Subject: Patrol robot for the terminal

We police the public halls of an airport terminal and want a self-driving patrol robot, ten a year. It should patrol among passengers, give our control room a view all round, show messages, and let people call for help. One camera must rise to look over a crowd: lens at least 2.0 m up within 30 s, turning without end and tilting 15° below level.

Driving, it must stay under 1.9 m high, 1.2 m wide and 1.2 m long for our service lifts, and weigh at most 230 kg before we add up to 10 kg of our own equipment. We need at least 1.3 m/s, turning on the spot, 1:12 ramps and 20 mm door sills. A patrol lasts 8 hours. The halls are dry and air-conditioned.

The charging pads are already bought. They are wireless, 48 V and 12 A, centred 385 mm above the floor, stand 100 mm proud of their posts, and work over a gap of 10 to 40 mm. The public must find no live metal.

People will lean on it, sit on it and step on it. Allow 300 N on its upper edge, and 800 N on a front corner or on anything low enough to stand on. It must stop for people standing or lying ahead, as ISO 3691-4 asks, and keep the gaps of ISO 13854 at moving parts. Nothing that comes down may press a hand with more than 150 N. If its controls fail, an officer must be able to push it aside on level floor.

Our builder is a small sheet-metal and machine shop with plastic printers that take 350 mm each way. There is no money for moulds or press tools, and two fitters do the assembly. Aim for a build cost of 60,000 euros each.

The designer's answer:

**What the halls ask of the machine**

1. **Load cases.** I budget 180 kg, but my tally of the finished pieces is nearer 207 kg. With 10 kg of equipment I size for 217 kg, or 217 × 9.81 / 4 = 532 N a wheel. The hard cases are a sill, a turn on the spot, and people using the body as furniture.

**Over a sill and round on the spot**

2. **Four large driven wheels, steered by skidding.** Two driven wheels with 100 mm castors would be cheaper. But to cross a 20 mm sill, such a castor needs a push of √(50² − 30²)/30 = 1.3 times its load; a 406 mm tyre needs 0.5. Swivelling the large wheels loses too: each sweeps a circle of about 438 mm, which leaves 1200 − 2 × 438 = 324 mm between them, too little for the 480 × 320 mm battery and the walls round it.

3. **Wheel drives.** Each wheel has a bought 400 W brushless gearmotor, 40:1, rated at 45 N m and 90 N m peak.
   - Ramp: 2130 N × 0.083 = 177 N, against 4 × 45 / 0.203 = 887 N.
   - Sill: 532 N × 0.088 m = 47 N m on a front wheel with no help from behind.
   - Turning, at a friction of 0.8: 4 × 0.8 × 532 × 0.254 = 432 N m, or 58 N m a wheel over the 756 mm track. This uses the peak rating, so turns must be short.

4. **Sprung arms.** Four rigid wheels would leave one in the air on a sill. Each arm pivots 306 mm inboard of its tyre's middle and swings 1.5° down and 5° up: 8 and 27 mm at the wheel. The spring's 282 N/mm becomes 38 N/mm there, through a lever ratio of 112/306.

5. **Hubs that spare the gearbox.** A flanged 42CrMo4 axle runs in two 6206 bearings 30 mm apart; a keyed sleeve passes on only torque. The outer bearing sees 532 × 74/30 = 1.3 kN, plus 0.8 × 532 × 203/30 = 2.9 kN in a skid turn. Its static rating is about 11 kN.

**Feet and fingers near the tyres**

6. **Toe guards and skirts.** 6.35 mm steel guards wrap the front tyres, and end 45 mm over the floor. Guards 26 mm closer on each side would keep the robot near 1 m wide for crowds, but leave only 24 mm beside a wheel at full bump, where toes need 50 mm. So they stand 52 mm outside the tyres at rest, and 50 mm at full bump. Aluminium skirts fill the space between the wheels. They can't stay there: they too must stand outside the tyres, at least 50 mm clear at full bump, on brackets that have still to be worked out.

**Raising the camera without trapping a hand**

7. **One pole on a lead screw.** A fixed mast breaks the 1.9 m limit. A two-stage telescope adds a second slide, although an 827 mm tube already holds a 600 mm stroke. A belt lift falls if its brake fails; a Tr20 × 4 thread locks itself. The 60 W servo gives about 0.18 N m at 3150 rpm. Through 17:119 gears that makes 30 mm/s and, at 30% thread efficiency, 0.18 × 7 × 2π × 0.3 / 0.004 ≈ 590 N. The head weighs about 33 N.

8. **The pole only rests on the nut.** It can part from it by 30 mm, so the last 30 mm over the camera ring close under the head's weight. Higher up, the nut may pull with 100 N, limited by motor current: 133 N in all.

9. **Endless pan.** A slip ring under a hollow spindle carries power and Ethernet. Small steppers drive pan and tilt through 60:16 and 40:16 belts. Tilt runs from 20° down to 90° up. The ball is nearly balanced, so neither axis needs a brake.

**Eight hours, no live metal**

10. **Battery low between the axles.** The 48 V, 60 Ah pack weighs about 31 kg. One of 50 Ah would be 5 kg lighter, but last only 48 × 50 × 0.8 / 260 = 7.4 h. As the lead screw ends just above it, the pack is 480 mm wide in the 524 mm tub. The charging coil sits behind the rubber face of the front box at 385 mm. The bumper reaches 53 mm further forward, and passes under the pad.

11. **Pushing by hand.** A key switch releases all four brakes past the controllers, at 4 × 7 = 28 W. That is why a fifth of the battery is kept back.

**Stopping for people**

12. **Two scanner planes and two channels.** Planes at 172 and 760 mm must see 1 m free before full speed. Response, braking and allowance take 0.12 + 0.35 + 0.25 = 0.72 m. Otherwise the robot creeps at 0.15 m/s with 4 × 6.5 / 0.203 = 128 N. A pressure-sensitive edge backs this up. Each stop channel has its own relay and controller, and opens its own contactor.

**A skin without moulds**

13. **Flat facets, and prints for the rest.** Moulded shells would look smoother, but ten a year can't pay for moulds. Deck and tower are therefore folded mostly from 1.9 mm 5052 aluminium. The wing is 720 mm wide, so it is printed as five PETG shells on a welded aluminium floor. An unsealed body suits dry halls, and lets two fans blow through it.

14. **Leaning and sitting.** Spars over the posts carry the wing's tail. With 300 N at the tip, the near spar takes 300 × 438/236 = 557 N. Over the rear post, 230 mm from the load, that gives about 65 MPa in the 50 × 4.76 mm spar alone; softened 5052 yields near 90. Diagonal ribs stiffen the deck's front corners.

**Making**

- Chassis, arms and bumper: S235, laser-cut and folded, with a sawn tube as the bumper's beam; MAG welded and powder coated. Tabs in slots locate hangers, damper lugs and arm cheeks, and save fixtures for them.
- Body panels, deck plate and wing floor: 5052, laser-cut and folded; inside radii mostly equal the thickness.
- Small shells: filament-printed PETG, each within 350 mm. Yoke and camera ball: printed PA12.
- Axles, hubs, pins, spindle and trunnions: turned.
- Posts and mast tube: sawn 6063 sections.
- Bought: gearmotors, dampers, tyres, rims, screw, sensors, drivers and computer.

**Assembly and service**

1. Press nuts and studs into the tub; weld and coat the chassis; press in the bushes; hang the arms with hubs, motors and dampers.
2. Fit scanner, wheels, bumper, switchgear and battery. The supply and charging cables along the tub's right wall go in before the battery, which leaves them only 22 mm; the thin brake-release wires, 13 mm below its top, follow it. Hands don't fit beside the battery's grips either, so it is lowered, and later lifted out, on flat hooks in them. Motor leads rise beside the arm pivots, where they hardly move.
3. Bolt on the deck plate with posts and mast. Signal and 24 V cables climb through it to panels behind the doors.
4. Add deck, skirts, wing, hump and camera ring, then the tower's skins, and the head last. A coiled lead feeds the head.
5. For the battery, take off the tower's sides, nose and the wing's middle tail shell, undo eight bolts and three plugs, and hoist the body by four eyes. The 48 V fuses lie behind the tail cover.

**Check against the brief**

- Height under 1.9 m: met, 1.70 m. Lens at 2.0 m: met, 2.25 m. Raised in 30 s: met, 20 s.
- Endless pan, 15° down: met, with 20°.
- View all round: to be tested, with six fixed cameras 60° apart. Messages and calls for help: met, with a front sign, a rear screen, a call button, a microphone and speakers.
- Width and length 1.2 m: met, 1.06 and 1.02 m.
- Mass 230 kg: to be weighed; the estimate is 207 kg, above my own budget.
- Speed 1.3 m/s: met, 1.53 m/s at 72 rpm.
- 1:12 ramp: to be tested. Rated torque gives 887 N against the 177 N needed, but creep torque gives only 128 N.
- Sills and turning: to be tested. Like the ramp, neither works at creep torque, so all three wait for clear fields.
- 8 hours: to be tested. 48 × 60 × 0.8 / 260 = 8.9 h with the reserve kept, or 8.7 h with 6 W more for a rear scanner, but the draw must still be measured.
- Charging pad: missed as wired. At a gap of 10 to 40 mm its post stands 57 to 87 mm ahead of the edge (gap + 100 − 53), inside the low scanner's 150 mm near field, which then bars forward drive. A safe docking field that leaves out only the post has to be worked out; coupling to be tested. No live metal: met in layout.
- 300 N, both 800 N loads and 10 kg of equipment: to be tested on the welded body. Moved out, the skirts become a step, and must bear 800 N too.
- ISO 3691-4 stopping: missed in reverse, to be tested ahead. The edge covers only 720 mm of the width; ahead of the guards the low scanner's near field does the stopping. Past the guards' inner ends it sees their full width from 400 + 532 × 96/357 = 543 mm ahead of the robot's middle, and the edge's face lies at 550 mm. The rear camera misses the first 0.2 m behind the tyres, so a second low scanner under the tail must watch that strip. Its bracket, and inputs for it on the safety board, have to be worked out. The camera's field also ends 0.5 m behind the tyres, and must be lengthened to at least the 0.72 m that full speed needs.
- ISO 13854: missed over the tyres and at the skirts, which close to about 11 mm, so that neither fingers nor toes have their gap. Fingers have their 25 mm at the beam and the guards. Toes have their 50 mm beside the guarded tyres even at full bump, and in front of them up to 120 mm over the floor; higher up, the gap there narrows to about 30 mm. Hands lack their 100 mm over the tyres, where 510 − 406 = 104 mm under the deck plate shrink to about 78 mm at full bump; the new skirts must close off that space too. The head comes down to about 4 mm over the camera ring, where your 150 N limit guards a hand in place of a gap.
- 150 N on a hand: to be tested; 133 N calculated.
- Pushing aside: missed with a dead battery or the isolator off, as the brakes then stay on; otherwise to be tested. A socket for an outside 24 V pack must then feed the key switch, through a diode and from behind a locked door, so that no live pin shows. Its cable down to the tub, with a plug where the body lifts off, has to be worked out.
- 60,000 euros: not costed. Folded and printed skins, tabbed welding and bought drives serve it.

The model that follows doesn't have the outer skirts, the rear scanner, the longer rear field, the docking field or the socket yet. I won't release it until skirts, scanner and both fields are done; the socket must be in before delivery.

design.py (build123d, millimetres) builds the pieces and their assembly, and ends with product, the parts list, where each made piece names the folder of its shop programs. Its other words: bodies: what moves as one, the first standing still; joins: how the copies of a body hold; joints: a tree, each at 0 in the pose drawn; stops: copies that meet at the end of a range; loops: pins that close a linkage; couples: gears, screws, belts and cables; rolls: how it runs on the floor; springs: their two ends; order: each copy with the way it comes from, and how far; show: about six seconds of the product at work; along: threaded on before the wire is fixed; bends: pressed aside as the other moves; carries: the load of its use; yearly: how many are made in a year; spec: the ratings, loads, sizes and flows of such a product; drives: what moves each axis; tools: tool points with their payload; harnesses: wires and cables with their ends, holds and runs, cut to length. Part 1 of 6:

FILE: design.py
"""Police patrol robot: four driven wheels on sprung arms, a faceted tower, and a pan-tilt camera on a lifting mast.

The front is -y, the robot's left is +x, and the origin lies on the floor midway between the axles.
Body panels are drawn about that origin, the head's pieces about the mast's axis, all others about their own.
"""

import math
from functools import cache

from build123d import *


X, Y, Z, ORIGIN = Vector(1, 0, 0), Vector(0, 1, 0), Vector(0, 0, 1), (0, 0, 0)
ADD, CUT, KEEP = Mode.ADD, Mode.SUBTRACT, Mode.INTERSECT
SIDES = (1, -1)


def both(*points):
    """Points of the left side, then their mirror images."""
    return [(s * p[0], *p[1:]) for s in SIDES for p in points]


def whole(*half):
    """A symmetric outline from its left half."""
    return [*half, *((-p[0], *p[1:]) for p in reversed(half))]


def level(points, z):
    return [(p[0], p[1], z) for p in points]


def circle_of(count, d, z=0, start=0):
    turns = [math.radians(start + 360 * k / count) for k in range(count)]
    return [(d / 2 * math.cos(a), d / 2 * math.sin(a), z) for a in turns]


def corners(width, depth, z=0, at=(0, 0)):
    return [(at[0] + a * width / 2, at[1] + b * depth / 2, z) for a in SIDES for b in SIDES]


def spot(at, way=Z, across=None):
    """A place whose z points along way; its x lies level unless across is given."""
    way = Vector(way).normalized()
    return Plane(at, across or (X if abs(way.Z) > 0.999 else Z.cross(way)), way).location


def on(place, points):
    """Points of a piece, as they lie once it stands at that place."""
    return [tuple((place * Pos(p)).position) for p in points]


# Stock thicknesses
THIN, SKIN, PANEL, STEEL, WING_T, PLATE, HANGER_T, CHEEK_T, END_T = 1.52, 1.9, 2.28, 3.04, 3.42, 4.76, 6.35, 7.94, 9.53
WALL = 3  # printed shells
SEAM = 0.4
CLEAR = {2.5: 2.9, 3: 3.4, 4: 4.5, 5: 5.5, 6: 6.6, 8: 9, 12: 13}
CLINCH = {3: (4.2, 6.3, 1.5), 4: (5.4, 7.9, 2), 5: (6.4, 8.7, 2), 6: (8.7, 11, 4)}  # self-clinching nuts: hole, body, height
PILOT = 3.4  # for 4.2 thread-forming screws

# Wheels: 16 x 6.5-8 tyres on 8 inch rims, four M12 on a 100 circle
AXLE_Y, AXLE_Z, WHEEL_X = 254, 203, 378
TYRE_W, BEAD_D, RIM_D, RIM_W, WHEEL_PCD, WHEEL_PILOT = 165, 203, 232, 136, 100, 60
VALVE_AT = spot((BEAD_D / 2 - 3, 0, 30), -X)
TREAD_PITCHES, TREAD_GROOVES, TREAD_DEPTH = 44, (-46, -23, 0, 23, 46), 5

# Hubs: stations along the axle, from the arm's end plate
HUB_X = 232
HUB_PCD, HUB_SPIGOT, HUB_LENGTH, GEARBOX_SPIGOT = 100, 72, 120.5, 60
HUB_BEARINGS, HUB_CIRCLIP, HUB_SEAL = (64, 94), 110, 113  # 6206: 30 x 62 x 16
AXLE_END, AXLE_THREAD, AXLE_FLANGE, WHEEL_FACE = 28, 55.5, 122, 134
AXLE_SEAT = 30.01  # 30 k6: the inner rings turn under the load
COUPLING_AT, COUPLING_L, AXLE_KEY_AT, GEARBOX_KEY_AT, KEY_L = -3.2, 58.5, 41.5, 11, 25

# Suspension
PIVOT_X = 72
SWING = (-1.5, 5)  # the arm droops until its spring is nearly free
CHEEK_IN, HANGER_IN = 44, 54  # from the axle
CHEEK_OUT, HANGER_OUT = CHEEK_IN + CHEEK_T, HANGER_IN + HANGER_T
DAMPER_Y, EYE_W = 84, 18  # from the axle
LOW_EYE, TOP_EYE = (180, 130), (190, 305)
CLEVIS = [LOW_EYE, (160, 163), (200, 163)]
DAMPER_L = math.dist(LOW_EYE, TOP_EYE)
SPRING_AT, SPRING_L, SPRING_FREE, SPRING_D, SPRING_WIRE, SPRING_COILS = 62, 80, 83.5, 48, 9, 4  # 282 N/mm, which is 38 N/mm at the wheel
SEAT_D, SEAT_T = SPRING_D + 2, 8
BUMP_AT, BUMP_L = SPRING_AT + 5, 22
HANGERS_Y = [e * AXLE_Y + f * (HANGER_IN + HANGER_T / 2) for e in SIDES for f in SIDES]
EYE_SIDE = EYE_W / 2 + 0.2
LUG_SIDE = EYE_SIDE + 0.15  # the bolt draws the lugs onto the sleeve
LUGS = [(s * TOP_EYE[0], e * (AXLE_Y + DAMPER_Y) + f * (LUG_SIDE + PLATE / 2)) for e in (-1, 1) for s in SIDES for f in SIDES]
HANGER_SCREWS, CLEVIS_PLUG = both((33, 195)), (180, 165)
TAB, TAB_PLAY, TAB_SHORT, HANGER_TAB_X = 30, 0.2, 0.5, 160  # tabs in slots locate the plates that are welded

# Chassis
TUB_X, TUB_FRONT, TUB_SIDE_END, TUB_REAR, TAIL_X = 265, -437, 428, 460, 233
TUB_Z, TUB_TOP, TAIL_SEAM, KEEL_Z = 330, 510, 436, 162
FLOOR = TUB_Z + STEEL
PLATE_TOP = TUB_TOP + PLATE
TUB_FLANGE, PLATE_BOLTS = 36, both(*[(285, y) for y in (-380, -85, 85, 380)])  # undone from the wheel arches
EAR_SCREWS = [(412, 456), (412, 488)]  # hold the tail cover
FAN_X, FAN_Z, FAN_PITCH, FAN_SLOTS, FILTER_BASE = 60, 455, 50, (34, 50, 54, 50, 34), 2  # behind the front box
FANS, FAN_SCREWS = [spot(p, Y) for p in both((FAN_X, TUB_FRONT, FAN_Z))], corners(FAN_PITCH, FAN_PITCH)[::3]
LEAD_X = 58  # where the motors' leads rise through the floor
BOX_FRONT, BOX_BACK, BOX_FACE, BOX_RIM = -494, TUB_FRONT - STEEL - THIN, (238, 336, 477), (308, 503)
BOX_SCREWS = [(-422, 365), (-422, 462)]
LIP_X, LIP_LOW, LIP_SCREWS = 195, 286, both((86, BOX_BACK, 297), (171, BOX_BACK, 297))
BEAM_X, BEAM_Y, BEAM_Z, BEAM = 360, -505, 214, (40, 30, 2)
BUMPER_BOLTS, BUMPER_SOCKET = [(231, -423), (231, -395)], (180, -400)
EDGE_SCREWS = (-300, 0, 300)
GUARD = [(357, -494), (478, -494), (519, -453), (519, -330)]  # a toe guard's upper rim, 50 clear beside a wheel at full bump
GUARD_LOW, GUARD_TOP, GUARD_FLARE, GUARD_CORNER = 45, BEAM_Z - BEAM[1] / 2, 5, 8
GUARD_ROOT, GUARD_T, RIB_W, RIB_T, RIB_END = 285, HANGER_T, 25, 15.88, 410
FLAP_W, FLAP_Z, FLAP_PITCH = 148, 108, 34
FLAP_T = 1
GUSSET_Y, GUSSET_H = -398, 52
SKIRT_X, SKIRT_Y, SKIRT_LEAN, SKIRT_RADIUS = 358, 228, 9, 7.5
SKIRT_TOP, SKIRT_BOLTS = TUB_TOP - STEEL, [(285, y) for y in (-190, -30, 30, 190)]  # under the tub's flange

# The low scanner hangs upside down behind the bumper, and looks out under its beam
SCANNER, SCANNER_PLANE, SCANNER_SCREWS = (80, 80, 95), 67, corners(56, 48)
SCAN_Y, SCAN_Z, SCANNER_WEB_Y = -400, 172, -352
SCANNER_AT = Pos(0, SCAN_Y, SCAN_Z + SCANNER_PLANE) * Rot(0, 180, 0)
SCANNER_BOLTS, SCANNER_SOCKET = both((26, -331)), (130, -408)

# In the tub
BATTERY, STRAP_X, STRAP_Y = (480, 320, 150), 120, 182
STRAP_H, STRAP_PAD, BATTERY_STOP_H = BATTERY[2] + 3.5, 5, 25
PORT_X, PORT_Y, PORT_Z = 164, BATTERY[1] / 2 + 12, 110  # the battery's sockets all face the tail
RECEIVER, RECEIVER_GLAND = (240, 72, 53), (-100, 15)
RECEIVER_AT = spot((0, TUB_FRONT - STEEL, 385), -Y)  # its coil lies right behind the rubber face of the front box
DRIVER, CONVERTER, FUSE, CONTACTOR, TERMINALS = (160, 80, 50), (150, 80, 42), (70, 30, 36), (64, 56, 62), (110, 46, 44)
DRIVER_AT = [Pos(0, -385, FLOOR) * Rot(0, 0, 180), Pos(0, 385, FLOOR)]
CONVERTER_AT = Pos(-187, -300, FLOOR) * Rot(0, 0, 90)
FUSE_AT, CHARGE_FUSE_AT = Pos(205, 250, FLOOR) * Rot(0, 0, 90), Pos(-180, 426, FLOOR)
CONTACTORS_AT = [Pos(x, y, FLOOR) * Rot(0, 0, 90) for x, y in [(135, 300), (-118, 296)]]
TERMINALS_AT = Pos(-175, 330, FLOOR) * Rot(0, 0, 90)
UNIT_LUG = 3.5
FLOOR_UNITS = [*((at, DRIVER) for at in DRIVER_AT), *((at, CONTACTOR) for at in CONTACTORS_AT), (CONVERTER_AT, CONVERTER), (FUSE_AT, FUSE), (CHARGE_FUSE_AT, FUSE), (TERMINALS_AT, TERMINALS)]
ISOLATOR_AT = (TUB_X, 391, 417)
KEY_SWITCH_AT, KEY_SWITCH_FACE, KEY_SWITCH_DEPTH, KEY_CYLINDER = spot((-TUB_X, 335, 458), -X), 14, 40, (14, 12)
RISERS = [(195, 190), (195, -195), (-195, -195)]  # cable ways through the deck plate
PLATE_FEET, PLATE_FOOT = both((205, -330), (205, 410)), (20, 30)  # the lifted body is set down on these, with its lead screw 7 clear

# Deck
DECK_X, DECK_FRONT, DECK_REAR, DECK_SEAM, DECK_TOP = 365, -482, 468, -47, 636
FRONT_CUT, REAR_CUT = 127, 122  # the cut corners
BROW_Z, CREST_Y, CREST_SIDE_Y = 602, -350, -160  # the top falls from the crest to the brow
DECK_SCREWS = [(338, -200), (338, -85), (338, 0), (338, 200)]
DECK_OPENING = (228, -215, 196)  # under the tower
HATCH_X, HATCH_TOP, HATCH_SCREWS = 140, 618, both((100, 412))
NOTCH = (89, 73, 575)  # half widths below and above, top
DEPTH_CAMERA_AT = (0, -459, 553)
BROW_PLATE, BROW_PLATE_Z = (30, 18), 587
SONARS = [(p, -Y) for p in both((201, DECK_FRONT, 564))] + [((s * DECK_X, y, 582), X * s) for y in (-244, 225) for s in SIDES] + [(p, Y) for p in both((181, DECK_REAR, 582))]
LAMPS = [((s * 302, -418, 567), (s, -1, 0)) for s in SIDES] + [((s * 302, 409, 583), (s, 1, 0)) for s in SIDES]
LAMP_SCREWS = both((30, 0, 0))

# Frame
POST, POST_X, POST_FRONT, POST_REAR = 30, 131, -85, 175
POSTS = both((POST_X, POST_FRONT), (POST_X, POST_REAR))
POST_PINS = both((POST_X, POST_FRONT + 13.5), (POST_X, POST_REAR - 13.5))  # each stands in a slot of its post, and squares it
FRAME_X, FRAME_FRONT = POST_X + POST / 2, POST_FRONT - POST / 2
CABLE_WAYS, CABLE_WAY = both((78, 45)), (66, 190, 20)  # through roof plate and wing floor
PANEL_Z, PANEL_H, PANEL_PITCH = 760, 250, 200

# Tower
TOWER_X, TOWER_REAR, TOWER_TOP, RAKE = 272, 228, 971, 22
ROOF_TOP = TOWER_TOP - SKIN
POST_L = ROOF_TOP - PLATE - PLATE_TOP
NOSE_X, NOSE_TOP, NOSE_REAR = FRAME_X + SKIN, 1108, -59
RIDGE, CHEEK, SHOULDER = (42, -468), (NOSE_X, -324), (TOWER_X, -240)  # the raked edges, at the deck's top
LAPEL_X = 181  # a narrow facet beside the nose faces straight ahead
NOSE_SCREWS = (900, 932)
VISOR_X, VISOR_Z, SLOT_X, SLOT_Z = 142, (704, 893), (116, 129), (746, 774)
CALL_Z, MICROPHONE_Z = 945, 978
LIDAR_AT = (0, -335, 722)
STAND_SCREWS = both((75, -285), (75, -335))
TOWER_KEEPERS = [(252, y) for y in (-190, -15, 160)]  # a side's foot hooks under these, and two screws over its door lock it
KEEPER_NECK, KEEPER_SLIDE = 8, 12
ROOF_SCREWS = [(222, -30), (222, 105)]
BACK_SCREWS = both((80, 211))
DOOR_Y, DOOR_Z, DOOR_GAP = (-67, 163), (668, 894), 1.5
LOCK_Y, LOCK_Z, KNOB_Z = -48, 838, 780
LOCK_FLATS = 13
HINGE_X, HINGE_Y, HINGE_Z, DOOR_SWING = 262, 178, (710, 852), 113
BASE_STUD_Y, ARM_STUD_Y, HINGE_STUD_PITCH, HINGE_LEAF = 19, -48, 24, 2  # from the hinge's pin
BACK_X, BACK_Y, BACK_LOW = 200, 277, 716
SCREEN, SCREEN_Z, SCREEN_PITCH = (362, 182), 863, (376, 150)

# Wing
WING_LOW, WING_TOP, WING_KINK, WING_REAR, WING_RISE = 988.8, 1122, 240, 470, 14
WING_FLOOR = WING_LOW + WING_T
WING_PLAN = [(311, -19), (360, 200), (342, 452), (318, WING_REAR)]
POD_X, TAIL_SPLIT, BLINKER_X = 150, 115, 236
BLINKER_AT, FLOOD_AT = (BLINKER_X, 5, 1070), (BLINKER_X, -6, 1013)
BLINKER_SCREWS = both((42, 0, 0))
POD_SCREWS = [(214, 40), (298, 40), (172, 215), (332, 205)]
SLOPE = spot((0, WING_KINK, WING_LOW), Z.rotate(Axis.X, WING_RISE), X)  # the tail's underside
TAIL_SCREWS, BRIDGE_SCREWS = [(135, 30), (330, 30), (135, 205), (318, 195)], both((98, 30), (98, 205))  # on the slope
TAIL_SEAT = WING_T + 0.02  # the sloping ends of the bosses stand on the crests of their layers
SPEAKER_AT, SPEAKER_PCD = (230, 105), 112  # on the slope
SPAR_X, SPAR_H, SPAR_TABS, SPAR_WAY = 118, 50, (-76, 165), (210, WING_FLOOR + 23)
RIB_AT, RIB_X, RIB_H = 172, 333, 40  # on the slope
REAR_CAMERA, REAR_CAMERA_SCREWS, REAR_CAMERA_AT = (80, 70, 77), corners(68, 58), SLOPE * Pos(0, 124, WING_T)  # looks down past the deck's rear edge
EYES = [Pos(*p, WING_FLOOR) for p in both((95, -78))] + [SLOPE * Pos(*p, WING_T) for p in both((95, 75))]  # under the crown and the tail bridge
DOME_AT, DOME_D = (241, 356, WING_TOP), 138
TAIL_SEAM_X, TAIL_WINDOW_AT = 236, (0, WING_REAR - 13, WING_TOP - 7)

# Hump, sign, neck and camera ring
HUMP_FRONT, HUMP_TOP = -31, 1208
STOP_AT = spot((0, 186, 1150), Z.rotate(Axis.X, -50))
SIGN_X, SIGN_Y, SIGN_Z, SIGN = 213, -58, 1191, (368, 92)
SIGN_SCREWS, CASE_SCREWS = [(168, 1161), (168, 1215)], [(45, 1165), (115, 1165)]
NECK_D, NECK_SCREW_Z, NECK_FOOT_PCD, NECK_TOP_PCD = 174, 1250, 112, 154
RING_Z, RING_SEAM, RING_TOP, RING_D, RING_PAD, LENS_Z = 1279, 1310, 1374, 266, 136, 1336
RING_PCD, RING_CAMERA_R = 222, 104

# Mast
MAST_Y, STROKE, POLE_TUBE = 58, 600, (30, 4)
POLE_D, POLE_BORE = POLE_TUBE[0] - 0.5, POLE_TUBE[0] - 2 * POLE_TUBE[1]  # the tube is ground true
MAST = Pos(0, MAST_Y, 0)
TUBE, TUBE_WALL, TUBE_TOP = 50, 3, 1350
FOOT_TOP = PLATE_TOP + CHEEK_T
FOOT_BOLTS, BLOCK_PITCH, BLOCK_H, BLOCK_SCREW_Z = corners(150, 150), 32, 40, 30
NUT_Z, NUT_D, NUT_FLANGE, NUT_TOP, BUFFER_T = 568, 34, 10, 590, 3
SLIDER_Z = NUT_TOP + BUFFER_T
POLE_Z, POLE_TOP = SLIDER_Z + 5, 1408
SCREW_D, LEAD, SCREW_TOP = 20, 4, NUT_TOP + STROKE + 1
GUIDE_H, GUIDE_CAP, GUIDE_TIP, GUIDE_BORE, GUIDE_SCREW_Z = 30, 16, 21, POLE_D + 0.12, TUBE_TOP - 12
SLIDER_H, SLIDER_PIN_Z, PLUNGER_GAP, PLUNGER_SEAT, RIVET_NUT_D, RIVET_NUT_L = 35, 20, 1, 7, 6, 8.5
PULL_SCREWS, PULL_D, PULL_L, PULL_HOLE = [(s * 15, s * 15, NUT_Z + NUT_FLANGE) for s in SIDES], 6, 80, 7.5  # ISO 7379
LOST_MOTION = NUT_Z + NUT_FLANGE + PULL_L - SLIDER_Z - SLIDER_H
POLE_MAGNET_Z, MAGNET_SEAT = 24, (5.9, 3)  # on the slider
PINION_TEETH, GEAR_TEETH, GEAR_Z, GEAR_W, MAST_MOTOR_PITCH = 17, 119, 500, 10, 47.1  # module 1; NEMA 23 face
MESH_PLAY = 0.2  # on the centre distance, for the float of block and motor on the foot
MOTOR_OFFSET = (PINION_TEETH + GEAR_TEETH) / 2 + MESH_PLAY
LIMIT_Z = (NUT_Z + 5, NUT_Z + 5 + STROKE)
SOCKET_L, ELBOW_R = 8, 8
COIL_R, COIL_WIRE, COIL_TURNS = 45, 10, 6
COIL_ENDS = [(s * (ELBOW_R + 0.3), -COIL_R) for s in (-1, 1)]

# Head
HEAD_Z, COLLAR_D, CUP_Z, CUP_TOP, CUP_D = 1378, 212, 1463, 1553, 178
HEAD_FLOOR, FLANGE_Z, FLANGE_HUB = HEAD_Z + PLATE, HEAD_Z - 6, 21
COIL_Z = RING_Z + SOCKET_L + ELBOW_R, HEAD_FLOOR - SOCKET_L - ELBOW_R
PILLARS, FLANGE_PCD, CROSS_BOLT_Z = circle_of(4, 100, 0, 45), 56, 1398
PILLAR_L = CUP_Z - WALL - HEAD_FLOOR
PAN_Z, PAN_MOTOR_Y, PAN_BELT_Z, PAN_BEARINGS = CUP_Z + WALL, 38.4, 1456, (1468, 1498)
SPINDLE_Z, SLIP_RING_Z, SLIP_RING_PCD, BRACKET_SCREWS = 1449, 1444, 28, [(62, -9), (62, 9)]
YOKE_Z, YOKE_SEAM, YOKE_D, YOKE_IN, YOKE_OUT, YOKE_PCD, COVER_SCREW = 1515, 1554, 160, 58, 64, 33, (67, 1595)
YOKE_FLOOR, TILT_RANGE, TILT_STOP_R, FACE_SCREW_Y = YOKE_Z + 8, (-20, 90), 21, -31.5
TILT_Z, BALL_D, BALL_W, BALL_FACE, BALL_SEAM = 1630, 140, 114, -45, -36
TILT_MOTOR_Z, TILT_BELT_X, STEPPER_PITCH = 1538.3, 69.5, 23  # NEMA 11 face
SMALL_PULLEY, TILT_PULLEY, PAN_PULLEY, PULLEY_W = 16, 40, 60, 8  # GT2 teeth, and width
ZOOM_Z, IR_Z = 18, -30

# Boards and units in the tower
LEFT_PANEL, RIGHT_PANEL = (spot((s * FRAME_X, (POST_FRONT + POST_REAR) / 2, PANEL_Z), X * s) for s in SIDES)
FRONT_PANEL = spot((0, FRAME_FRONT, PANEL_Z), -Y)
BOARD, BOARD_T, BOARD_UP, STANDOFF = (180, 110), 1.6, 50, 10
BOARD_HOLES = [(x, y, 0) for x in (-85, 0, 85) for y in (-50, 50)]
FUSE_HOLDERS, FUSE_HOLDER_HOLE = [(24 * k - 68, 8, 0) for k in range(5)], 2.7  # for 5 x 20 links, rated 10 A
HEAD_BOARD, HEAD_BOARD_Y, HEAD_BOARD_HOLES = (66, 80), 83, corners(58, 72)
COMPUTER, SIDE_UNIT, UNIT_DOWN = (180, 150, 62), (130, 70, 40), -75
COMPUTER_AT = FRONT_PANEL * Pos(0, -25, PANEL)
AMPLIFIER_AT, ROUTER_AT = (panel * Pos(0, UNIT_DOWN, PANEL) for panel in (LEFT_PANEL, RIGHT_PANEL))


# ---------------------------------------------------------------- features


def several(at):
    return at if isinstance(at, list) else [at]


def cuboid(x, y, z):
    return Solid.make_box(abs(x[1] - x[0]), abs(y[1] - y[0]), abs(z[1] - z[0]), Plane((min(x), min(y), min(z))))


def block(x, y, z, mode=ADD):
    """A box between two values of x, y and z."""
    add(cuboid(x, y, z), mode=mode)


def rod(at, way, d, length, mode=ADD):
    """A round boss from each point."""
    add([Solid.make_cylinder(d / 2, length, Plane(spot(p, way))) for p in several(at)], mode=mode)


def bore(at, way, d, depth):
    rod(at, way, d, depth, CUT)


def pierce(at, way, d, reach=10):
    """Holes through a wall, reaching both ways from each point."""
    bore([Vector(p) - Vector(way).normalized() * reach for p in several(at)], way, d, 2 * reach)


def outline(points, radius=0):
    face = Face(Wire.make_polygon([Vector(*p) for p in points]))
    return face.fillet_2d(radius, face.vertices()) if radius else face


def prism(plane, points, depth, radius=0, mode=ADD):
    """An outline, extruded along the plane's normal."""
    extrude(plane * outline(points, radius), depth, dir=plane.z_dir, mode=mode)


def pad(at, way, width, height, depth, radius=0, mode=ADD):
    """A rectangle with round corners, or a slot, extruded from each point."""
    with BuildSketch() as sketch:
        if 2 * radius >= min(width, height):
            SlotOverall(max(width, height), min(width, height), rotation=90 * (height > width))
        elif radius:
            RectangleRounded(width, height, radius)
        else:
            Rectangle(width, height)
    solid = Solid.extrude(sketch.face(), Z * depth)
    add([spot(p, way) * solid for p in several(at)], mode=mode)


def pocket(at, way, width, height, depth, radius=0):
    pad(at, way, width, height, depth, radius, CUT)


def window(at, way, width, height, radius=0, reach=10):
    pocket([Vector(p) - Vector(way).normalized() * reach for p in several(at)], way, width, height, 2 * reach, radius)


def double_d(at, way, d, across_flats):
    """A panel hole with two flats, in which a barrel cannot turn."""
    hole = Solid.make_cylinder(d / 2, 20, Plane.XY.offset(-10)) & cuboid((-across_flats / 2, across_flats / 2), (-d, d), (-10, 10))
    add(spot(at, way) * hole, mode=CUT)


def flats(across_flats, depth):
    """The two flats of such a barrel, from z = 0 down."""
    for s in SIDES:
        block((s * across_flats / 2, s * across_flats), (-across_flats, across_flats), (-depth, 0), CUT)


def turned(profile, mode=ADD):
    """A half section of (radius, z), revolved about z."""
    revolve(Plane.XZ * outline(profile), Axis.Z, mode=mode)


def hexagon(across_flats, z0, z1):
    prism(Plane.XY.offset(z0), circle_of(6, across_flats / math.cos(math.pi / 6)), z1 - z0)


def facet(three, inside, wall=0):
    """Cuts away what lies outside the plane through three points, moved in by wall."""
    a, b, c = (Vector(*p) for p in three)
    normal = (b - a).cross(c - a).normalized()
    normal *= math.copysign(1, normal.dot(Vector(inside) - a))
    split(bisect_by=Plane(a + normal * wall, z_dir=normal), keep=Keep.TOP)


def upright(a, b, z0, z1):
    """A wall between two points of the plan."""
    return [(*a, z0), (*b, z0), (*b, z1), (*a, z1)]


def fold(t, inward, *facets, without=(), radius=None):
    """Bent sheet, with an inside radius of t unless one is given, from the corners of its outer facets.

    The metal lies inward of the first facet. Each further one is bent from the earliest with which it shares an edge;
    other shared edges are seams. What lies in the solids of without is cut out of the flat.
    """
    rings, radius = [[Vector(*p) for p in f] for f in facets], radius or t
    sides = lambda ring: list(zip(ring, ring[1:] + ring[:1]))
    normal = lambda ring: sum((a.cross(b) for a, b in sides(ring)), Vector()).normalized()
    same = lambda a, b: (a - b).length < 1e-4
    shared = lambda i, j: [(m, n, same(a, c)) for m, (a, b) in enumerate(sides(rings[i])) for n, (c, d) in enumerate(sides(rings[j])) if same(a + b, c + d)]
    if normal(rings[0]).dot(inward) < 0:
        rings[0].reverse()
    setback, bends = [[0] * len(ring) for ring in rings], []
    for j in range(1, len(rings)):
        parent, *beside = [i for i in range(j) if shared(i, j)]
        if shared(parent, j)[0][2]:
            rings[j].reverse()
        for i in (parent, *beside):
            m, n, _ = shared(i, j)[0]
            a, b = sides(rings[i])[m]
            angle = normal(rings[i]).get_angle(normal(rings[j]))
            outside = normal(rings[j]).cross(normal(rings[i])).dot(b - a) > 0
            tangent = math.tan(math.radians(angle / 2))
            setback[i][m] = setback[j][n] = tangent * (radius + t * outside) if i == parent else tangent * t * outside + SEAM / 2
            if i == parent:
                bends.append((i, j, a, b, angle, outside, setback[i][m]))
    faces = []
    for ring, backs in zip(rings, setback):
        lines = [(a + normal(ring).cross(b - a).normalized() * back, (b - a).normalized()) for (a, b), back in zip(sides(ring), backs)]
        points = [p + u * ((q - p).cross(v).dot(normal(ring)) / u.cross(v).dot(normal(ring))) for (p, u), (q, v) in sides(lines)]
        face = Face(Wire.make_polygon(points))
        faces.append(face.cut(*without).faces() if without else face.faces())
    solids = [Solid.extrude(face, normal(ring) * t) for ring, some in zip(rings, faces) for face in some]
    for i, j, a, b, angle, outside, back in bends:
        along, up = (b - a).normalized(), normal(rings[i])
        ends = lambda k: [sorted((e @ u - a).dot(along) for u in (0, 1)) for e in faces[k].edges() if all(abs((e @ u - a).cross(along).length - back) < 1e-4 for u in (0, 1))]
        for start, end in [(max(p[0], q[0]), min(p[1], q[1])) for p in ends(i) for q in ends(j)]:
            if end > start:
                root = a + along * start + up.cross(along) * back
                strip = Face(Wire.make_polygon([root, root + along * (end - start), root + along * (end - start) + up * t, root + up * t]))
                solids.append(Solid.revolve(strip, angle, Axis(root + up * (t + radius), -along) if outside else Axis(root - up * radius, along)))
    add(solids[0].fuse(*solids[1:], tol=1e-5))


def tab_slots(at, way, t, upright=False):
    """Slots for the tabs of a plate that is t thick."""
    sizes = TAB + 2 * TAB_PLAY, t + TAB_PLAY
    window(at, way, *(sizes[::-1] if upright else sizes))


def grille(places, screws, slots):
    """Slots too narrow for a finger, with the fixing holes round them."""
    way = Plane(places[0]).z_dir
    pierce([p for place in places for p in on(place, screws)], way, CLEAR[4])
    for k, length in enumerate(slots):
        window([on(place, [(0, 9 * (k - len(slots) // 2), 0)])[0] for place in places], way, length, 5, 2.5)


def feet(size):
    """The two fixing holes of a boxed unit."""
    return both((size[0] / 2 + 7, 0, 0))


def boxed(size):
    """A bought unit's case, with a lug at each end."""
    pad(ORIGIN, Z, *size, 4)
    pad(ORIGIN, Z, size[0] + 26, size[1] - 10, UNIT_LUG, 3)
    pierce(feet(size), Z, CLEAR[4])


# ---------------------------------------------------------------- chassis


def make_tub():
    with BuildPart() as tub:
        floor = whole((TUB_X, TUB_FRONT), (TUB_X, TUB_SIDE_END), (TAIL_X, TUB_REAR))
        walls = [upright((s * TUB_X, TUB_FRONT), (s * TUB_X, TUB_SIDE_END), TUB_Z, TUB_TOP - STEEL) for s in SIDES]
        flange = [(TUB_X, TUB_FRONT), (TUB_X, TUB_SIDE_END), (TUB_X + TUB_FLANGE, TUB_SIDE_END - TUB_FLANGE), (TUB_X + TUB_FLANGE, TUB_FRONT + TUB_FLANGE)]
        flanges = [[(s * x, y, TUB_TOP - STEEL) for x, y in flange] for s in SIDES]
        fold(STEEL, Z, level(floor, TUB_Z), *walls, *flanges)
        pierce(level(PLATE_BOLTS, TUB_TOP), Z, 7.5)
        pierce(level(both(*BUMPER_BOLTS) + SCANNER_BOLTS, TUB_Z) + corners(2 * STRAP_X, 2 * STRAP_Y, TUB_Z), Z, CLINCH[6][0])
        pierce(corners(2 * LEAD_X, 2 * AXLE_Y, TUB_Z), Z, 40)  # grommets of the motors' leads
        pierce(level([BUMPER_SOCKET, SCANNER_SOCKET], TUB_Z), Z, 16.3)
        pierce(level(both(*SKIRT_BOLTS), TUB_TOP), Z, CLINCH[6][0])
        tab_slots(level(both(*[(HANGER_TAB_X, y) for y in HANGERS_Y]), TUB_Z), Z, HANGER_T)
        tab_slots(level(LUGS, TUB_Z), Z, PLATE)
        pierce([p for place, size in FLOOR_UNITS for p in on(place, feet(size))], Z, 4)
        pierce(both(*[(TUB_X, y, z) for y, z in BOX_SCREWS]), X, CLINCH[5][0])
        pierce(both(*[(TUB_X, y, z) for y, z in EAR_SCREWS]), X, 6)
        for at in (Vector(ISOLATOR_AT), KEY_SWITCH_AT.position):  # IEC 60947 panel holes, with their key notches
            pierce(at, X, 22.3)
            window(at + Z * 11, X, 3.2, 3.9)
    return tub.part


def make_tub_gusset():
    """Props the front end of the tub's flange."""
    with BuildPart() as gusset:
        prism(Plane.XY, [(0, -GUSSET_H), (4, -GUSSET_H), (TUB_FLANGE, -4), (TUB_FLANGE, 0), (5, 0), (0, -5)], STEEL)
    return gusset.part


def make_scanner_bracket():
    with BuildPart() as bracket:
        x, shelf, top = SCANNER[0] / 2, SCANNER_AT.position.Z, TUB_Z - PLATE
        fold(PLATE, Z, level(whole((x, SCAN_Y - SCANNER[1] / 2), (x, SCANNER_WEB_Y)), shelf), upright(*both((x, SCANNER_WEB_Y)), shelf, top),
             level(whole((x, SCANNER_WEB_Y), (x, SCANNER_BOLTS[0][1] + 11)), top))
        pierce(on(SCANNER_AT, SCANNER_SCREWS), Z, CLEAR[5])
        pierce(level(SCANNER_BOLTS, TUB_Z), Z, 7)
        pierce((0, SCANNER_WEB_Y, shelf + 44), Y, 40)
    return bracket.part


def make_front_wall():
    """The fans draw air from under the tub through the front box, and drive it through tub, deck and tower, and out under the wing."""
    with BuildPart() as wall:
        prism(Plane.XZ.offset(-TUB_FRONT), whole((LIP_X, LIP_LOW), (LIP_X, TUB_Z), (TUB_X, TUB_Z), (TUB_X, TUB_TOP)), STEEL, 2 * STEEL)
        grille(FANS, FAN_SCREWS, FAN_SLOTS)
        window(both((45, TUB_FRONT, 320), (135, TUB_FRONT, 320)), Y, 76, 12, 6)  # air intake
        pierce(LIP_SCREWS, Y, CLINCH[5][0])
        pierce(on(RECEIVER_AT, feet(RECEIVER)), Y, 4)
        pierce(on(RECEIVER_AT, [RECEIVER_GLAND]), Y, 21)
    return wall.part


def tail_facets(z0, z1, inset):
    ends = [upright((s * TAIL_X, TUB_REAR), (s * (TUB_X - inset), TUB_SIDE_END + inset), z0, z1) for s in SIDES]
    return upright(*both((TAIL_X, TUB_REAR)), z0, z1), *ends


def make_tail_wall():
    with BuildPart() as wall:
        fold(STEEL, -Y, *tail_facets(FLOOR, TAIL_SEAM, 2.2))
    return wall.part


def make_tail_cover():
    """Slides out to the rear, and opens the way to the main, branch and charge fuses and the hatch's screws."""
    with BuildPart() as cover:
        heights = TAIL_SEAM + 1.5, TUB_TOP - 1
        ears = [upright((s * (TUB_X - STEEL), TUB_SIDE_END + STEEL), (s * (TUB_X - STEEL), 398), *heights) for s in SIDES]
        fold(SKIN, -Y, *tail_facets(*heights, STEEL), *ears)
        pierce(both(*[(TUB_X, y, z) for y, z in EAR_SCREWS]), X, CLINCH[5][0])
    return cover.part


def make_hanger():
    """A cross plate under the tub, in which two arms swing."""
    with BuildPart() as hanger:
        prism(Plane.XY, whole((100, KEEL_Z), (100, 275), (215, 286), (215, TUB_Z)), HANGER_T)
        fillet(hanger.edges().filter_by(Axis.Z).filter_by_position(Axis.Y, 0, 300), 10)
        pad([*both((HANGER_TAB_X, TUB_Z, 0)), (0, KEEL_Z, 0)], Z, TAB, 2 * (STEEL - TAB_SHORT), HANGER_T)
        pierce(both((PIVOT_X, AXLE_Z, 0)), Z, 22)
        pierce((0, 235, 0), Z, 46)
        pierce(level(HANGER_SCREWS, 0), Z, 6)  # tapped for a towing eye, and plugged by screws
        pierce(both((*TOP_EYE, 0)), Z, 16)  # lets the damper's bolt through
    return hanger.part


def make_keel():
    with BuildPart() as keel:
        pad((0, 0, KEEL_Z), -Z, 110, 2 * (AXLE_Y + HANGER_OUT + 6), STEEL, 6)
        window((0, 0, KEEL_Z), Z, 60, 300, 30)
        tab_slots([(0, y, KEEL_Z) for y in HANGERS_Y], Z, HANGER_T)
    return keel.part


def make_damper_lug():
    """Its long foot spreads the spring's force along the hanger and out to the tub's wall."""
    with BuildPart() as lug:
        top = TUB_Z - TOP_EYE[1]
        prism(Plane.XY, whole((10, -13), (65, top - 10), (65, top)), PLATE)
        fillet(lug.edges().filter_by(Axis.Z).group_by(Axis.Y)[0], 10)
        pad((0, top, 0), Z, TAB, 2 * (STEEL - TAB_SHORT), PLATE)
        pierce(ORIGIN, Z, 8.4)
    return lug.part


def make_front_box():
    with BuildPart() as box:
        (x, low, high), wide = BOX_FACE, TUB_X + THIN
        face = upright(*both((x, BOX_FRONT)), low, high)
        slopes = [whole((x, BOX_FRONT, z), (wide, BOX_BACK, rim)) for z, rim in zip((low, high), BOX_RIM)]
        ends = [[(s * x, BOX_FRONT, low), (s * x, BOX_FRONT, high), (s * wide, BOX_BACK, BOX_RIM[1]), (s * wide, BOX_BACK, BOX_RIM[0])] for s in SIDES]
        ears = [[(s * wide, BOX_BACK, BOX_RIM[0]), (s * wide, BOX_BACK, BOX_RIM[1]), (s * wide, -410, BOX_RIM[1]), (s * wide, -410, BOX_RIM[0])] for s in SIDES]
        lip = upright(*both((wide, BOX_BACK)), LIP_LOW, BOX_RIM[0])
        fold(THIN, Y, face, *slopes, *ends, *ears, lip, without=[cuboid((s * LIP_X, s * 300), (BOX_BACK - 1, BOX_BACK + 1), (0, BOX_RIM[0])) for s in SIDES])
        window((0, BOX_FRONT, RECEIVER_AT.position.Z), Y, RECEIVER[0] + 4, RECEIVER[1] + 4, 6)  # for the charging coil
        pierce(LIP_SCREWS, Y, 6, 3)
        pierce(both(*[(wide, y, z) for y, z in BOX_SCREWS]), X, 6)
    return box.part


def make_box_pad():
    """The rubber face of the front box."""
    with BuildPart() as face:
        x, low, high = BOX_FACE
        pad((0, BOX_FRONT, (low + high) / 2), -Y, 2 * x - 6, high - low - 6, 3, 12)
    return face.part


def make_bumper_beam():
    with BuildPart() as beam:
        depth, height, wall = BEAM
        pad((-BEAM_X, 0, 0), X, depth, height, 2 * BEAM_X, 3)
        pocket((-BEAM_X, 0, 0), X, depth - 2 * wall, height - 2 * wall, 2 * BEAM_X, 1)
        pierce([(x, -depth / 2, 5) for x in EDGE_SCREWS], Y, CLEAR[5])
        pierce([(x, depth / 2, 5) for x in EDGE_SCREWS], Y, 10)  # the screws' way in
    return beam.part


def make_bumper_arm_left():
    """Its web is welded to the back and the underside of the beam."""
    with BuildPart() as arm:
        back = BEAM_Y + BEAM[0] / 2
        jaw = [(back, BEAM_Z + 12), (back, GUARD_TOP), (BEAM_Y - 7, GUARD_TOP), (BEAM_Y - 7, GUARD_TOP - 8), (back, GUARD_TOP - 16)]
        web = [(250, y, z) for y, z in [(-383, TUB_Z), (-435, TUB_Z), (-435, 255), *jaw, (-425, 195), (-383, 255)]]
        fold(PLATE, -X, web, level([(250, -383), (250, -435), (204, -435), (204, -383)], TUB_Z))
        pierce(level(BUMPER_BOLTS, TUB_Z), Z, 7)
    return arm.part


def make_bumper_arm_right():
    return mirror(make_bumper_arm_left(), Plane.YZ)


def guard_rim(z):
    """The corners of a toe guard's outside at a height: all three facets lean out alike."""
    out = (GUARD_TOP - z) * math.tan(math.radians(GUARD_FLARE))
    mitre = out * math.tan(math.radians(45 / 2))
    return [(x + dx, y - dy, z) for (x, y), (dx, dy) in zip(GUARD, [(0, out), (mitre, out), (out, mitre), (out, 0)])]


def make_toe_guard_left():
    """One smooth, flared shield."""
    with BuildPart() as guard:
        top, neck, low = (guard_rim(z) for z in (GUARD_TOP, GUARD_TOP - RIB_T - GUARD_T, GUARD_LOW))
        front, corner, side = ([low[k], low[k + 1], top[k + 1], top[k]] for k in range(3))
        root = [(GUARD_ROOT, *top[0][1:]), (GUARD_ROOT, *neck[0][1:]), neck[0]]
        fold(GUARD_T, Y, front[:3] + root, corner, side)
        fillet([min(guard.edges(), key=lambda edge: (edge.center() - Vector(p)).length) for p in (neck[0], low[0], low[-1], top[-1])], GUARD_CORNER)
    return guard.part


def make_toe_guard_right():
    return mirror(make_toe_guard_left(), Plane.YZ)


def make_guard_rib():
    """Lies under the beam's end, on the side away from the tyre, and leads a kick or a step on the toe guard into the beam."""
    with BuildPart() as rib:
        y = guard_rim(GUARD_TOP - RIB_T)[0][1]
        prism(Plane.XY, [(GUARD_ROOT, y), (GUARD_ROOT, y - RIB_W), (BEAM_X, y - RIB_W), (RIB_END, y - 8), (RIB_END, y)], RIB_T, 2)
    return rib.part


def make_side_flap():
    """A flared plastic leaf at a skirt's foot: it closes the gap to the floor, and bends aside at a step or an ankle."""
    with BuildPart() as plate:
        half = FLAP_W / 2
        tab = level(whole((half, -44), (half, -26), (15, -24), (15, -9), (23, -9), (23, 9), (15, 9), (15, 20)), FLAP_T)
        fold(FLAP_T, -Z, tab, whole((half, -44, FLAP_T), (half + 7, -90, FLAP_T + 16)))
        pierce(both((FLAP_PITCH / 2, 0, 0)), Z, CLEAR[4])
    return plate.part


def skirt_point(y, z):
    return SKIRT_X + (TUB_TOP - z) * math.tan(math.radians(SKIRT_LEAN)), y, z


SKIRT_FACING = X.rotate(Axis.Y, -SKIRT_LEAN)
SKIRT_FLAP = spot(skirt_point(0, FLAP_Z), SKIRT_FACING)


def make_skirt():
    """The leaning plate between two wheels. It hangs on the tub, and stays there when the body is lifted off."""
    with BuildPart() as skirt:
        arches = []
        for s in SIDES:
            with BuildSketch(Plane.YZ) as arch:
                with BuildLine():
                    ThreePointArc((s * 240, 486), (s * 120, 414), (s * 40, 235))
                    ThreePointArc((s * 40, 235), (s * 45, 150), (s * 70, 80))
                    Polyline((s * 70, 80), (s * 70, 0), (s * 240, 0), (s * 240, 486))
                make_face()
            arches.append(extrude(amount=500, dir=X, mode=Mode.PRIVATE))
        plate = [skirt_point(y, z) for y, z in whole((SKIRT_Y, SKIRT_TOP), (SKIRT_Y, GUARD_LOW))]
        flange = [plate[0], plate[-1], *level([(TUB_X + 7, -SKIRT_Y), (TUB_X + 7, SKIRT_Y)], SKIRT_TOP)]
        fold(PLATE, -X, plate, flange, without=arches, radius=SKIRT_RADIUS)
        pierce(level(SKIRT_BOLTS, SKIRT_TOP), Z, 7)
        pierce(level(PLATE_BOLTS[1:3], SKIRT_TOP), Z, 13)  # ways to the deck's bolts and screws
        pierce(level(sorted({(x, s * y) for x, y in DECK_SCREWS for s in SIDES}), SKIRT_TOP), Z, 11)
        pierce(on(SKIRT_FLAP, both((FLAP_PITCH / 2, 0, 0))), SKIRT_FACING, CLEAR[4])
    return skirt.part


def make_battery_strap():
    with BuildPart() as strap:
        y, top = BATTERY[1] / 2 + 0.5, STRAP_H
        legs = [upright((-15, s * y), (15, s * y), 0, top) for s in SIDES]
        soles = [level(whole((15, s * y), (15, s * (STRAP_Y + 12))), 0) for s in SIDES]
        fold(STEEL, Z, level(whole((15, -y), (15, y)), top), *legs, *soles)
        pierce([(0, s * STRAP_Y, 0) for s in SIDES], Z, 7)
    return strap.part


def make_strap_pad():
    """The strap squeezes it by 30% onto the battery."""
    with BuildPart() as foam:
        pad(ORIGIN, Z, 26, 200, STRAP_PAD, 4)
    return foam.part


def make_battery_stop():
    with BuildPart() as stop:
        pad(ORIGIN, Z, 120, BATTERY_STOP_H, PLATE, 3)
    return stop.part


# ---------------------------------------------------------------- suspension and hubs


def make_arm_cheek():
    with BuildPart() as cheek:
        end = HUB_X - END_T
        prism(Plane.XY, [(48, 181), (135, 172), (180, 108), (end, 160), (end, 250), (170, 250), (48, 225)], CHEEK_T)
        fillet(cheek.edges().filter_by(Axis.Z).filter_by_position(Axis.X, 0, 200), 14)
        pad((end, AXLE_Z, 0), Z, 2 * (END_T - TAB_SHORT), TAB, CHEEK_T)
        pierce((PIVOT_X, AXLE_Z, 0), Z, 12)
        pierce(level(CLEVIS, 0), Z, 8)
    return cheek.part


def make_pivot_boss():
    """Welded inside the cheek, and then drilled and tapped with it."""
    with BuildPart() as boss:
        rod(ORIGIN, Z, 28, HANGER_T)
        pierce(ORIGIN, Z, 12)
    return boss.part


def make_arm_end():
    with BuildPart() as plate:
        pad(ORIGIN, -Z, 128, 120, END_T, 14)
        pierce(ORIGIN, Z, HUB_SPIGOT)
        pierce(circle_of(4, HUB_PCD, 0, 45), Z, CLEAR[8])
        tab_slots(both((CHEEK_IN + CHEEK_T / 2, 0, 0)), Z, CHEEK_T, upright=True)
    return plate.part


def make_clevis_plate():
    """The three-screw plate that carries the outer end of the damper's lower pin."""
    with BuildPart() as plate:
        with BuildSketch():
            Polygon(*CLEVIS[::-1], align=None)
            offset(amount=12)
        extrude(amount=PLATE)
        pierce(level(CLEVIS, 0), Z, 8.4)
        pierce((*CLEVIS_PLUG, 0), Z, 5)
    return plate.part


EYE_SPACER_L = DAMPER_Y - EYE_W / 2 - 0.2 - CHEEK_OUT
CLEVIS_SPACER_L = EYE_SPACER_L + EYE_W + 0.4
WING_SPACER_L = WING_LOW - ROOF_TOP
SPACER_D, SPACER_WALL = 15, 3


def spacer(length):
    with BuildPart() as tube:
        rod(ORIGIN, Z, SPACER_D, length)
        bore(ORIGIN, Z, SPACER_D - 2 * SPACER_WALL, length)
    return tube.part


def make_eye_spacer():
    return spacer(EYE_SPACER_L)


def make_clevis_spacer():
    return spacer(CLEVIS_SPACER_L)


PIN_HEX, PIN_SHANK, PIN_HEAD = 24, 9.2, 8
PIN_PROFILE = [(5, -15), (6, -14), (6, -2.65), (5, -2.65), (5, 0), (7.5, 0), (7.95, 0.5), (7.95, PIN_SHANK)]


def make_pivot_pin():
    """A shoulder bolt, M12 x 1.25 in the cheek and its boss, that runs in the hanger's bush."""
    with BuildPart() as pin:
        turned([(0, PIN_PROFILE[0][1]), *PIN_PROFILE, (0, PIN_SHANK)])
        hexagon(PIN_HEX, PIN_SHANK, PIN_SHANK + PIN_HEAD)
    return pin.part


BUSH_OUTSIDE = [(10.5, 6.2), (11.02, 5.5), (11.02, 0), (15, 0), (15, -1.7)]
BUSH_INSIDE = [(8.4, 6.2), (8, 5.8), (8, -1.7)]


def make_pivot_bush():
    with BuildPart() as bush:
        turned(BUSH_OUTSIDE + BUSH_INSIDE[::-1])
    return bush.part


HUB_OUTSIDE = [(37, HUB_LENGTH), (38, HUB_LENGTH - 1), (38, 12), (40, 10), (60, 10), (60, 0), (HUB_SPIGOT / 2 - 0.2, 0), (HUB_SPIGOT / 2 - 0.2, -8), (34.8, -9)]
HUB_INSIDE = [(31.6, HUB_LENGTH), (31, HUB_LENGTH - 1), (31, HUB_BEARINGS[0]), (27.5, HUB_BEARINGS[0]), (27.5, -4), (GEARBOX_SPIGOT / 2, -4), (GEARBOX_SPIGOT / 2, -8.5), (30.5, -9)]


def make_hub_housing():
    with BuildPart() as housing:
        turned(HUB_OUTSIDE + HUB_INSIDE[::-1])
        bore((0, 0, HUB_CIRCLIP), Z, 65, 2.15)  # DIN 472 groove
        pierce(circle_of(4, HUB_PCD, 0, 45), Z, CLEAR[8])
    return housing.part


AXLE_PROFILE = [(9.2, AXLE_END), (9.98, AXLE_END + 0.8), (9.98, AXLE_THREAD), (13.8, AXLE_THREAD), (15, AXLE_THREAD + 1.2), (15, HUB_BEARINGS[0]),
                (AXLE_SEAT / 2, HUB_BEARINGS[0] + 1), (AXLE_SEAT / 2, HUB_CIRCLIP), (19, HUB_CIRCLIP), (20, HUB_CIRCLIP + 2),
                (20, AXLE_FLANGE), (62, AXLE_FLANGE), (62, WHEEL_FACE - 1), (61, WHEEL_FACE), (WHEEL_PILOT / 2 - 0.1, WHEEL_FACE), (WHEEL_PILOT / 2 - 0.1, WHEEL_FACE + 5), (28.9, WHEEL_FACE + 6)]
AXLE_RELIEF = (13.8, HUB_BEARINGS[0] - 1.5, 3.15)  # radius, start, width
HUB_BOLT_WAY = 14  # the hub's bolts and their driver pass through the flange


def make_axle():
    with BuildPart() as axle:
        turned([(0, AXLE_END), *AXLE_PROFILE, (0, AXLE_PROFILE[-1][1])])
        r, z, width = AXLE_RELIEF
        turned([(r, z), (16, z), (16, z + width), (r, z + width)], CUT)  # run-out of the M30 x 1.5 thread
        pocket((6.5, 0, AXLE_KEY_AT), X, 6, KEY_L, 5, 3)  # DIN 6885 key seat
        pierce(circle_of(4, WHEEL_PCD, WHEEL_FACE - 6), Z, 12)
        pierce(circle_of(4, HUB_PCD, WHEEL_FACE - 6, 45), Z, HUB_BOLT_WAY)
    return axle.part


def sleeve_profile(d, hole, length, edge=0.5):
    """Outside and inside of a plain ring with broken edges, each from its top down."""
    return ([(d / 2 - edge, length), (d / 2, length - edge), (d / 2, edge), (d / 2 - edge, 0)],
            [(hole / 2 + edge, length), (hole / 2, length - edge), (hole / 2, edge), (hole / 2 + edge, 0)])


EYE_SLEEVE_D = 14
EYE_SLEEVE = sleeve_profile(EYE_SLEEVE_D - 0.06, 8.2, EYE_W + 0.4, 0.3)


def make_eye_sleeve():
    """The bolt clamps this sleeve, and the damper's eye rocks on it."""
    with BuildPart() as sleeve:
        turned(EYE_SLEEVE[0] + EYE_SLEEVE[1][::-1])
    return sleeve.part


BEARING_GAP = HUB_BEARINGS[1] - HUB_BEARINGS[0] - 16
COUPLING, INNER_SPACER, OUTER_SPACER = sleeve_profile(37, 20, COUPLING_L), sleeve_profile(38, 30.2, BEARING_GAP), sleeve_profile(61.8, 55, BEARING_GAP)

def make_coupling():
    with BuildPart() as sleeve:
        turned(COUPLING[0] + COUPLING[1][::-1])
        block((0, 12.8), (-3, 3), (0, COUPLING_L), CUT)  # DIN 6885 keyway
    return sleeve.part


def make_inner_spacer():
    with BuildPart() as ring:
        turned(INNER_SPACER[0] + INNER_SPACER[1][::-1])
    return ring.part


def make_outer_spacer():
    with BuildPart() as ring:
        turned(OUTER_SPACER[0] + OUTER_SPACER[1][::-1])
    return ring.part


def make_gearmotor():
    """Planetary gearbox, motor, brake and encoder in a row; the flange's face is z = 0."""
    with BuildPart() as unit:
        pad(ORIGIN, -Z, 85, 85, 14, 5)
        rod(ORIGIN, Z, GEARBOX_SPIGOT - 0.04, 4)
        rod(ORIGIN, -Z, 80, 66)
        pad((0, 0, -66), -Z, 62, 62, 12, 4)
        pad((0, 0, -78), -Z, 60, 60, 76, 9)
        pad((0, 0, -154), -Z, 60, 60, 32, 4)
        rod((0, 0, -186), -Z, 54, 22)
        bore(circle_of(4, HUB_PCD, 0, 45), -Z, 8, 14)
        bore((0, 0, 4), -Z, 25.1, 24)
    return unit.part


def make_gearmotor_shaft():
    with BuildPart() as shaft:
        turned([(0, -19.9), (12.5, -19.9), (12.5, 6.2), (9.98, 6.2), (9.98, 35), (9, 36), (0, 36)])
        pocket((6.5, 0, GEARBOX_KEY_AT + END_T), X, 6, KEY_L, 5, 3)
    return shaft.part


def make_key(width, length):
    with BuildPart() as key:  # DIN 6885 A
        pad(ORIGIN, X, width, length, width, width / 2)
    return key.part


def make_locknut():
    with BuildPart() as nut:  # KM6
        turned([(15, 0), (22.5, 0), (22.5, 5), (19, 7), (15, 7)])
        with PolarLocations(22.5, 4):
            Box(4, 5, 20, mode=CUT)
    return nut.part


def make_circlip(hole, d, thickness):
    with BuildPart() as clip:
        rod(ORIGIN, Z, d, thickness)
        pierce(ORIGIN, Z, hole)
        block((0, d), (-d / 13, d / 13), (0, thickness), CUT)
    return clip.part


def make_lip_seal(shaft, d, width):
    with BuildPart() as seal:
        turned([(shaft / 2, 1), (shaft / 2 + 1.2, 1), (shaft / 2 + 1.7, width - 1.5), (d / 2 - 1.5, width - 1.5), (d / 2 - 1.5, 0), (d / 2, 0), (d / 2, width), (shaft / 2 + 0.6, width), (shaft / 2, 2)])
    return seal.part


def damper_travel(swing):
    """How far the damper shortens when the arm swings up by so many degrees."""
    eye = Vector(LOW_EYE[0] - PIVOT_X, LOW_EYE[1] - AXLE_Z).rotate(Axis.Z, swing) + Vector(PIVOT_X, AXLE_Z)
    return DAMPER_L - (Vector(*TOP_EYE) - eye).length


def make_damper_rod():
    """Lower eye, spring seat, rod and piston."""
    with BuildPart() as lower:
        rod((0, -EYE_W / 2, 0), Y, 20, EYE_W)
        rod(ORIGIN, Z, 10, 118)
        turned([(0, 52), (8, 52), (SEAT_D / 2, SPRING_AT - 3), (SEAT_D / 2, SPRING_AT), (14.5, SPRING_AT), (14.5, SPRING_AT + 5), (0, SPRING_AT + 5)])
        rod((0, 0, 112), Z, 19.9, 8)
        pierce(ORIGIN, Y, EYE_SLEEVE_D, EYE_W)
    return lower.part


def make_damper_body():
    with BuildPart() as upper:
        rod((0, -EYE_W / 2, DAMPER_L), Y, 20, EYE_W)
        turned([(0, 92), (14, 92), (14, 156), (8, 160), (8, DAMPER_L - 3), (0, DAMPER_L - 3)])
        droop, bump = (damper_travel(a) for a in SWING)
        bore((0, 0, 112 + droop), Z, 20, 8 + bump - droop)  # the piston ends the travel both ways
        bore((0, 0, 92), Z, 10.1, 20)
        pierce((0, 0, DAMPER_L), Y, EYE_SLEEVE_D, EYE_W)
    return upper.part


def make_bump_rubber():
    """Takes a growing share of the load after 8 of the wheel's travel, and so limits the dive in a stop."""
    with BuildPart() as rubber:
        turned([(5, 0), (13, 0), (13, 8), (9, BUMP_L), (5, BUMP_L)])
        block((-13, 0), (-4.2, 4.2), (0, BUMP_L), CUT)
    return rubber.part


def make_road_spring():
    with BuildPart() as spring:
        rod(ORIGIN, Z, SPRING_D, SPRING_L)
        bore(ORIGIN, Z, SPRING_D - 2 * SPRING_WIRE, SPRING_L)
    return spring.part


def make_rim():
    with BuildPart() as rim:  # the well over which the tyre is fitted is left off
        half, seat, lip, face = RIM_W / 2, BEAD_D / 2, RIM_D / 2, HUB_X + WHEEL_FACE - WHEEL_X
        turned([(lip, half), (lip, half - 6), (seat, half - 6), (seat, 6 - half), (lip, 6 - half), (lip, -half), (seat - 3, -half), (seat - 7, face + 14), (66, face),
                (WHEEL_PILOT / 2, face), (WHEEL_PILOT / 2, face + 20), (35, face + 20), (37, face + 10), (64, face + 10), (seat - 11, face + 26), (seat - 9, half - 26), (seat - 4, half - 22), (seat - 2, half)])
        with BuildSketch(Plane.XY.offset(face - 1)):
            with PolarLocations(0, 8, 22.5):
                add(outline([(56, -11), (86, -28), (91, 0), (86, 28), (56, 11)], 6))
        extrude(amount=36, mode=CUT)
        pierce(circle_of(4, WHEEL_PCD, face + 5), Z, CLEAR[12])
        for start in (-4, 4):
            bore(circle_of(8, RIM_D - 16, half, start), -Z, 7, 2)
        bore((0, 0, face + 10.4), Z, WHEEL_PILOT + 1.4, 3.1)  # groove for the cap's barb
        pierce(VALVE_AT.position, X, 11.3)  # ETRTO valve hole
        bore(VALVE_AT.position, X, 16, 5)
    return rim.part


def make_tyre_valve():
    with BuildPart() as valve:
        turned([(0, -2.5), (7.5, -2.5), (7.5, 0), (5.65, 0), (5.65, 7.6), (6.4, 8.2), (3.8, 16), (3.8, 19), (4.5, 19), (4.5, 28), (0, 28)])
    return valve.part
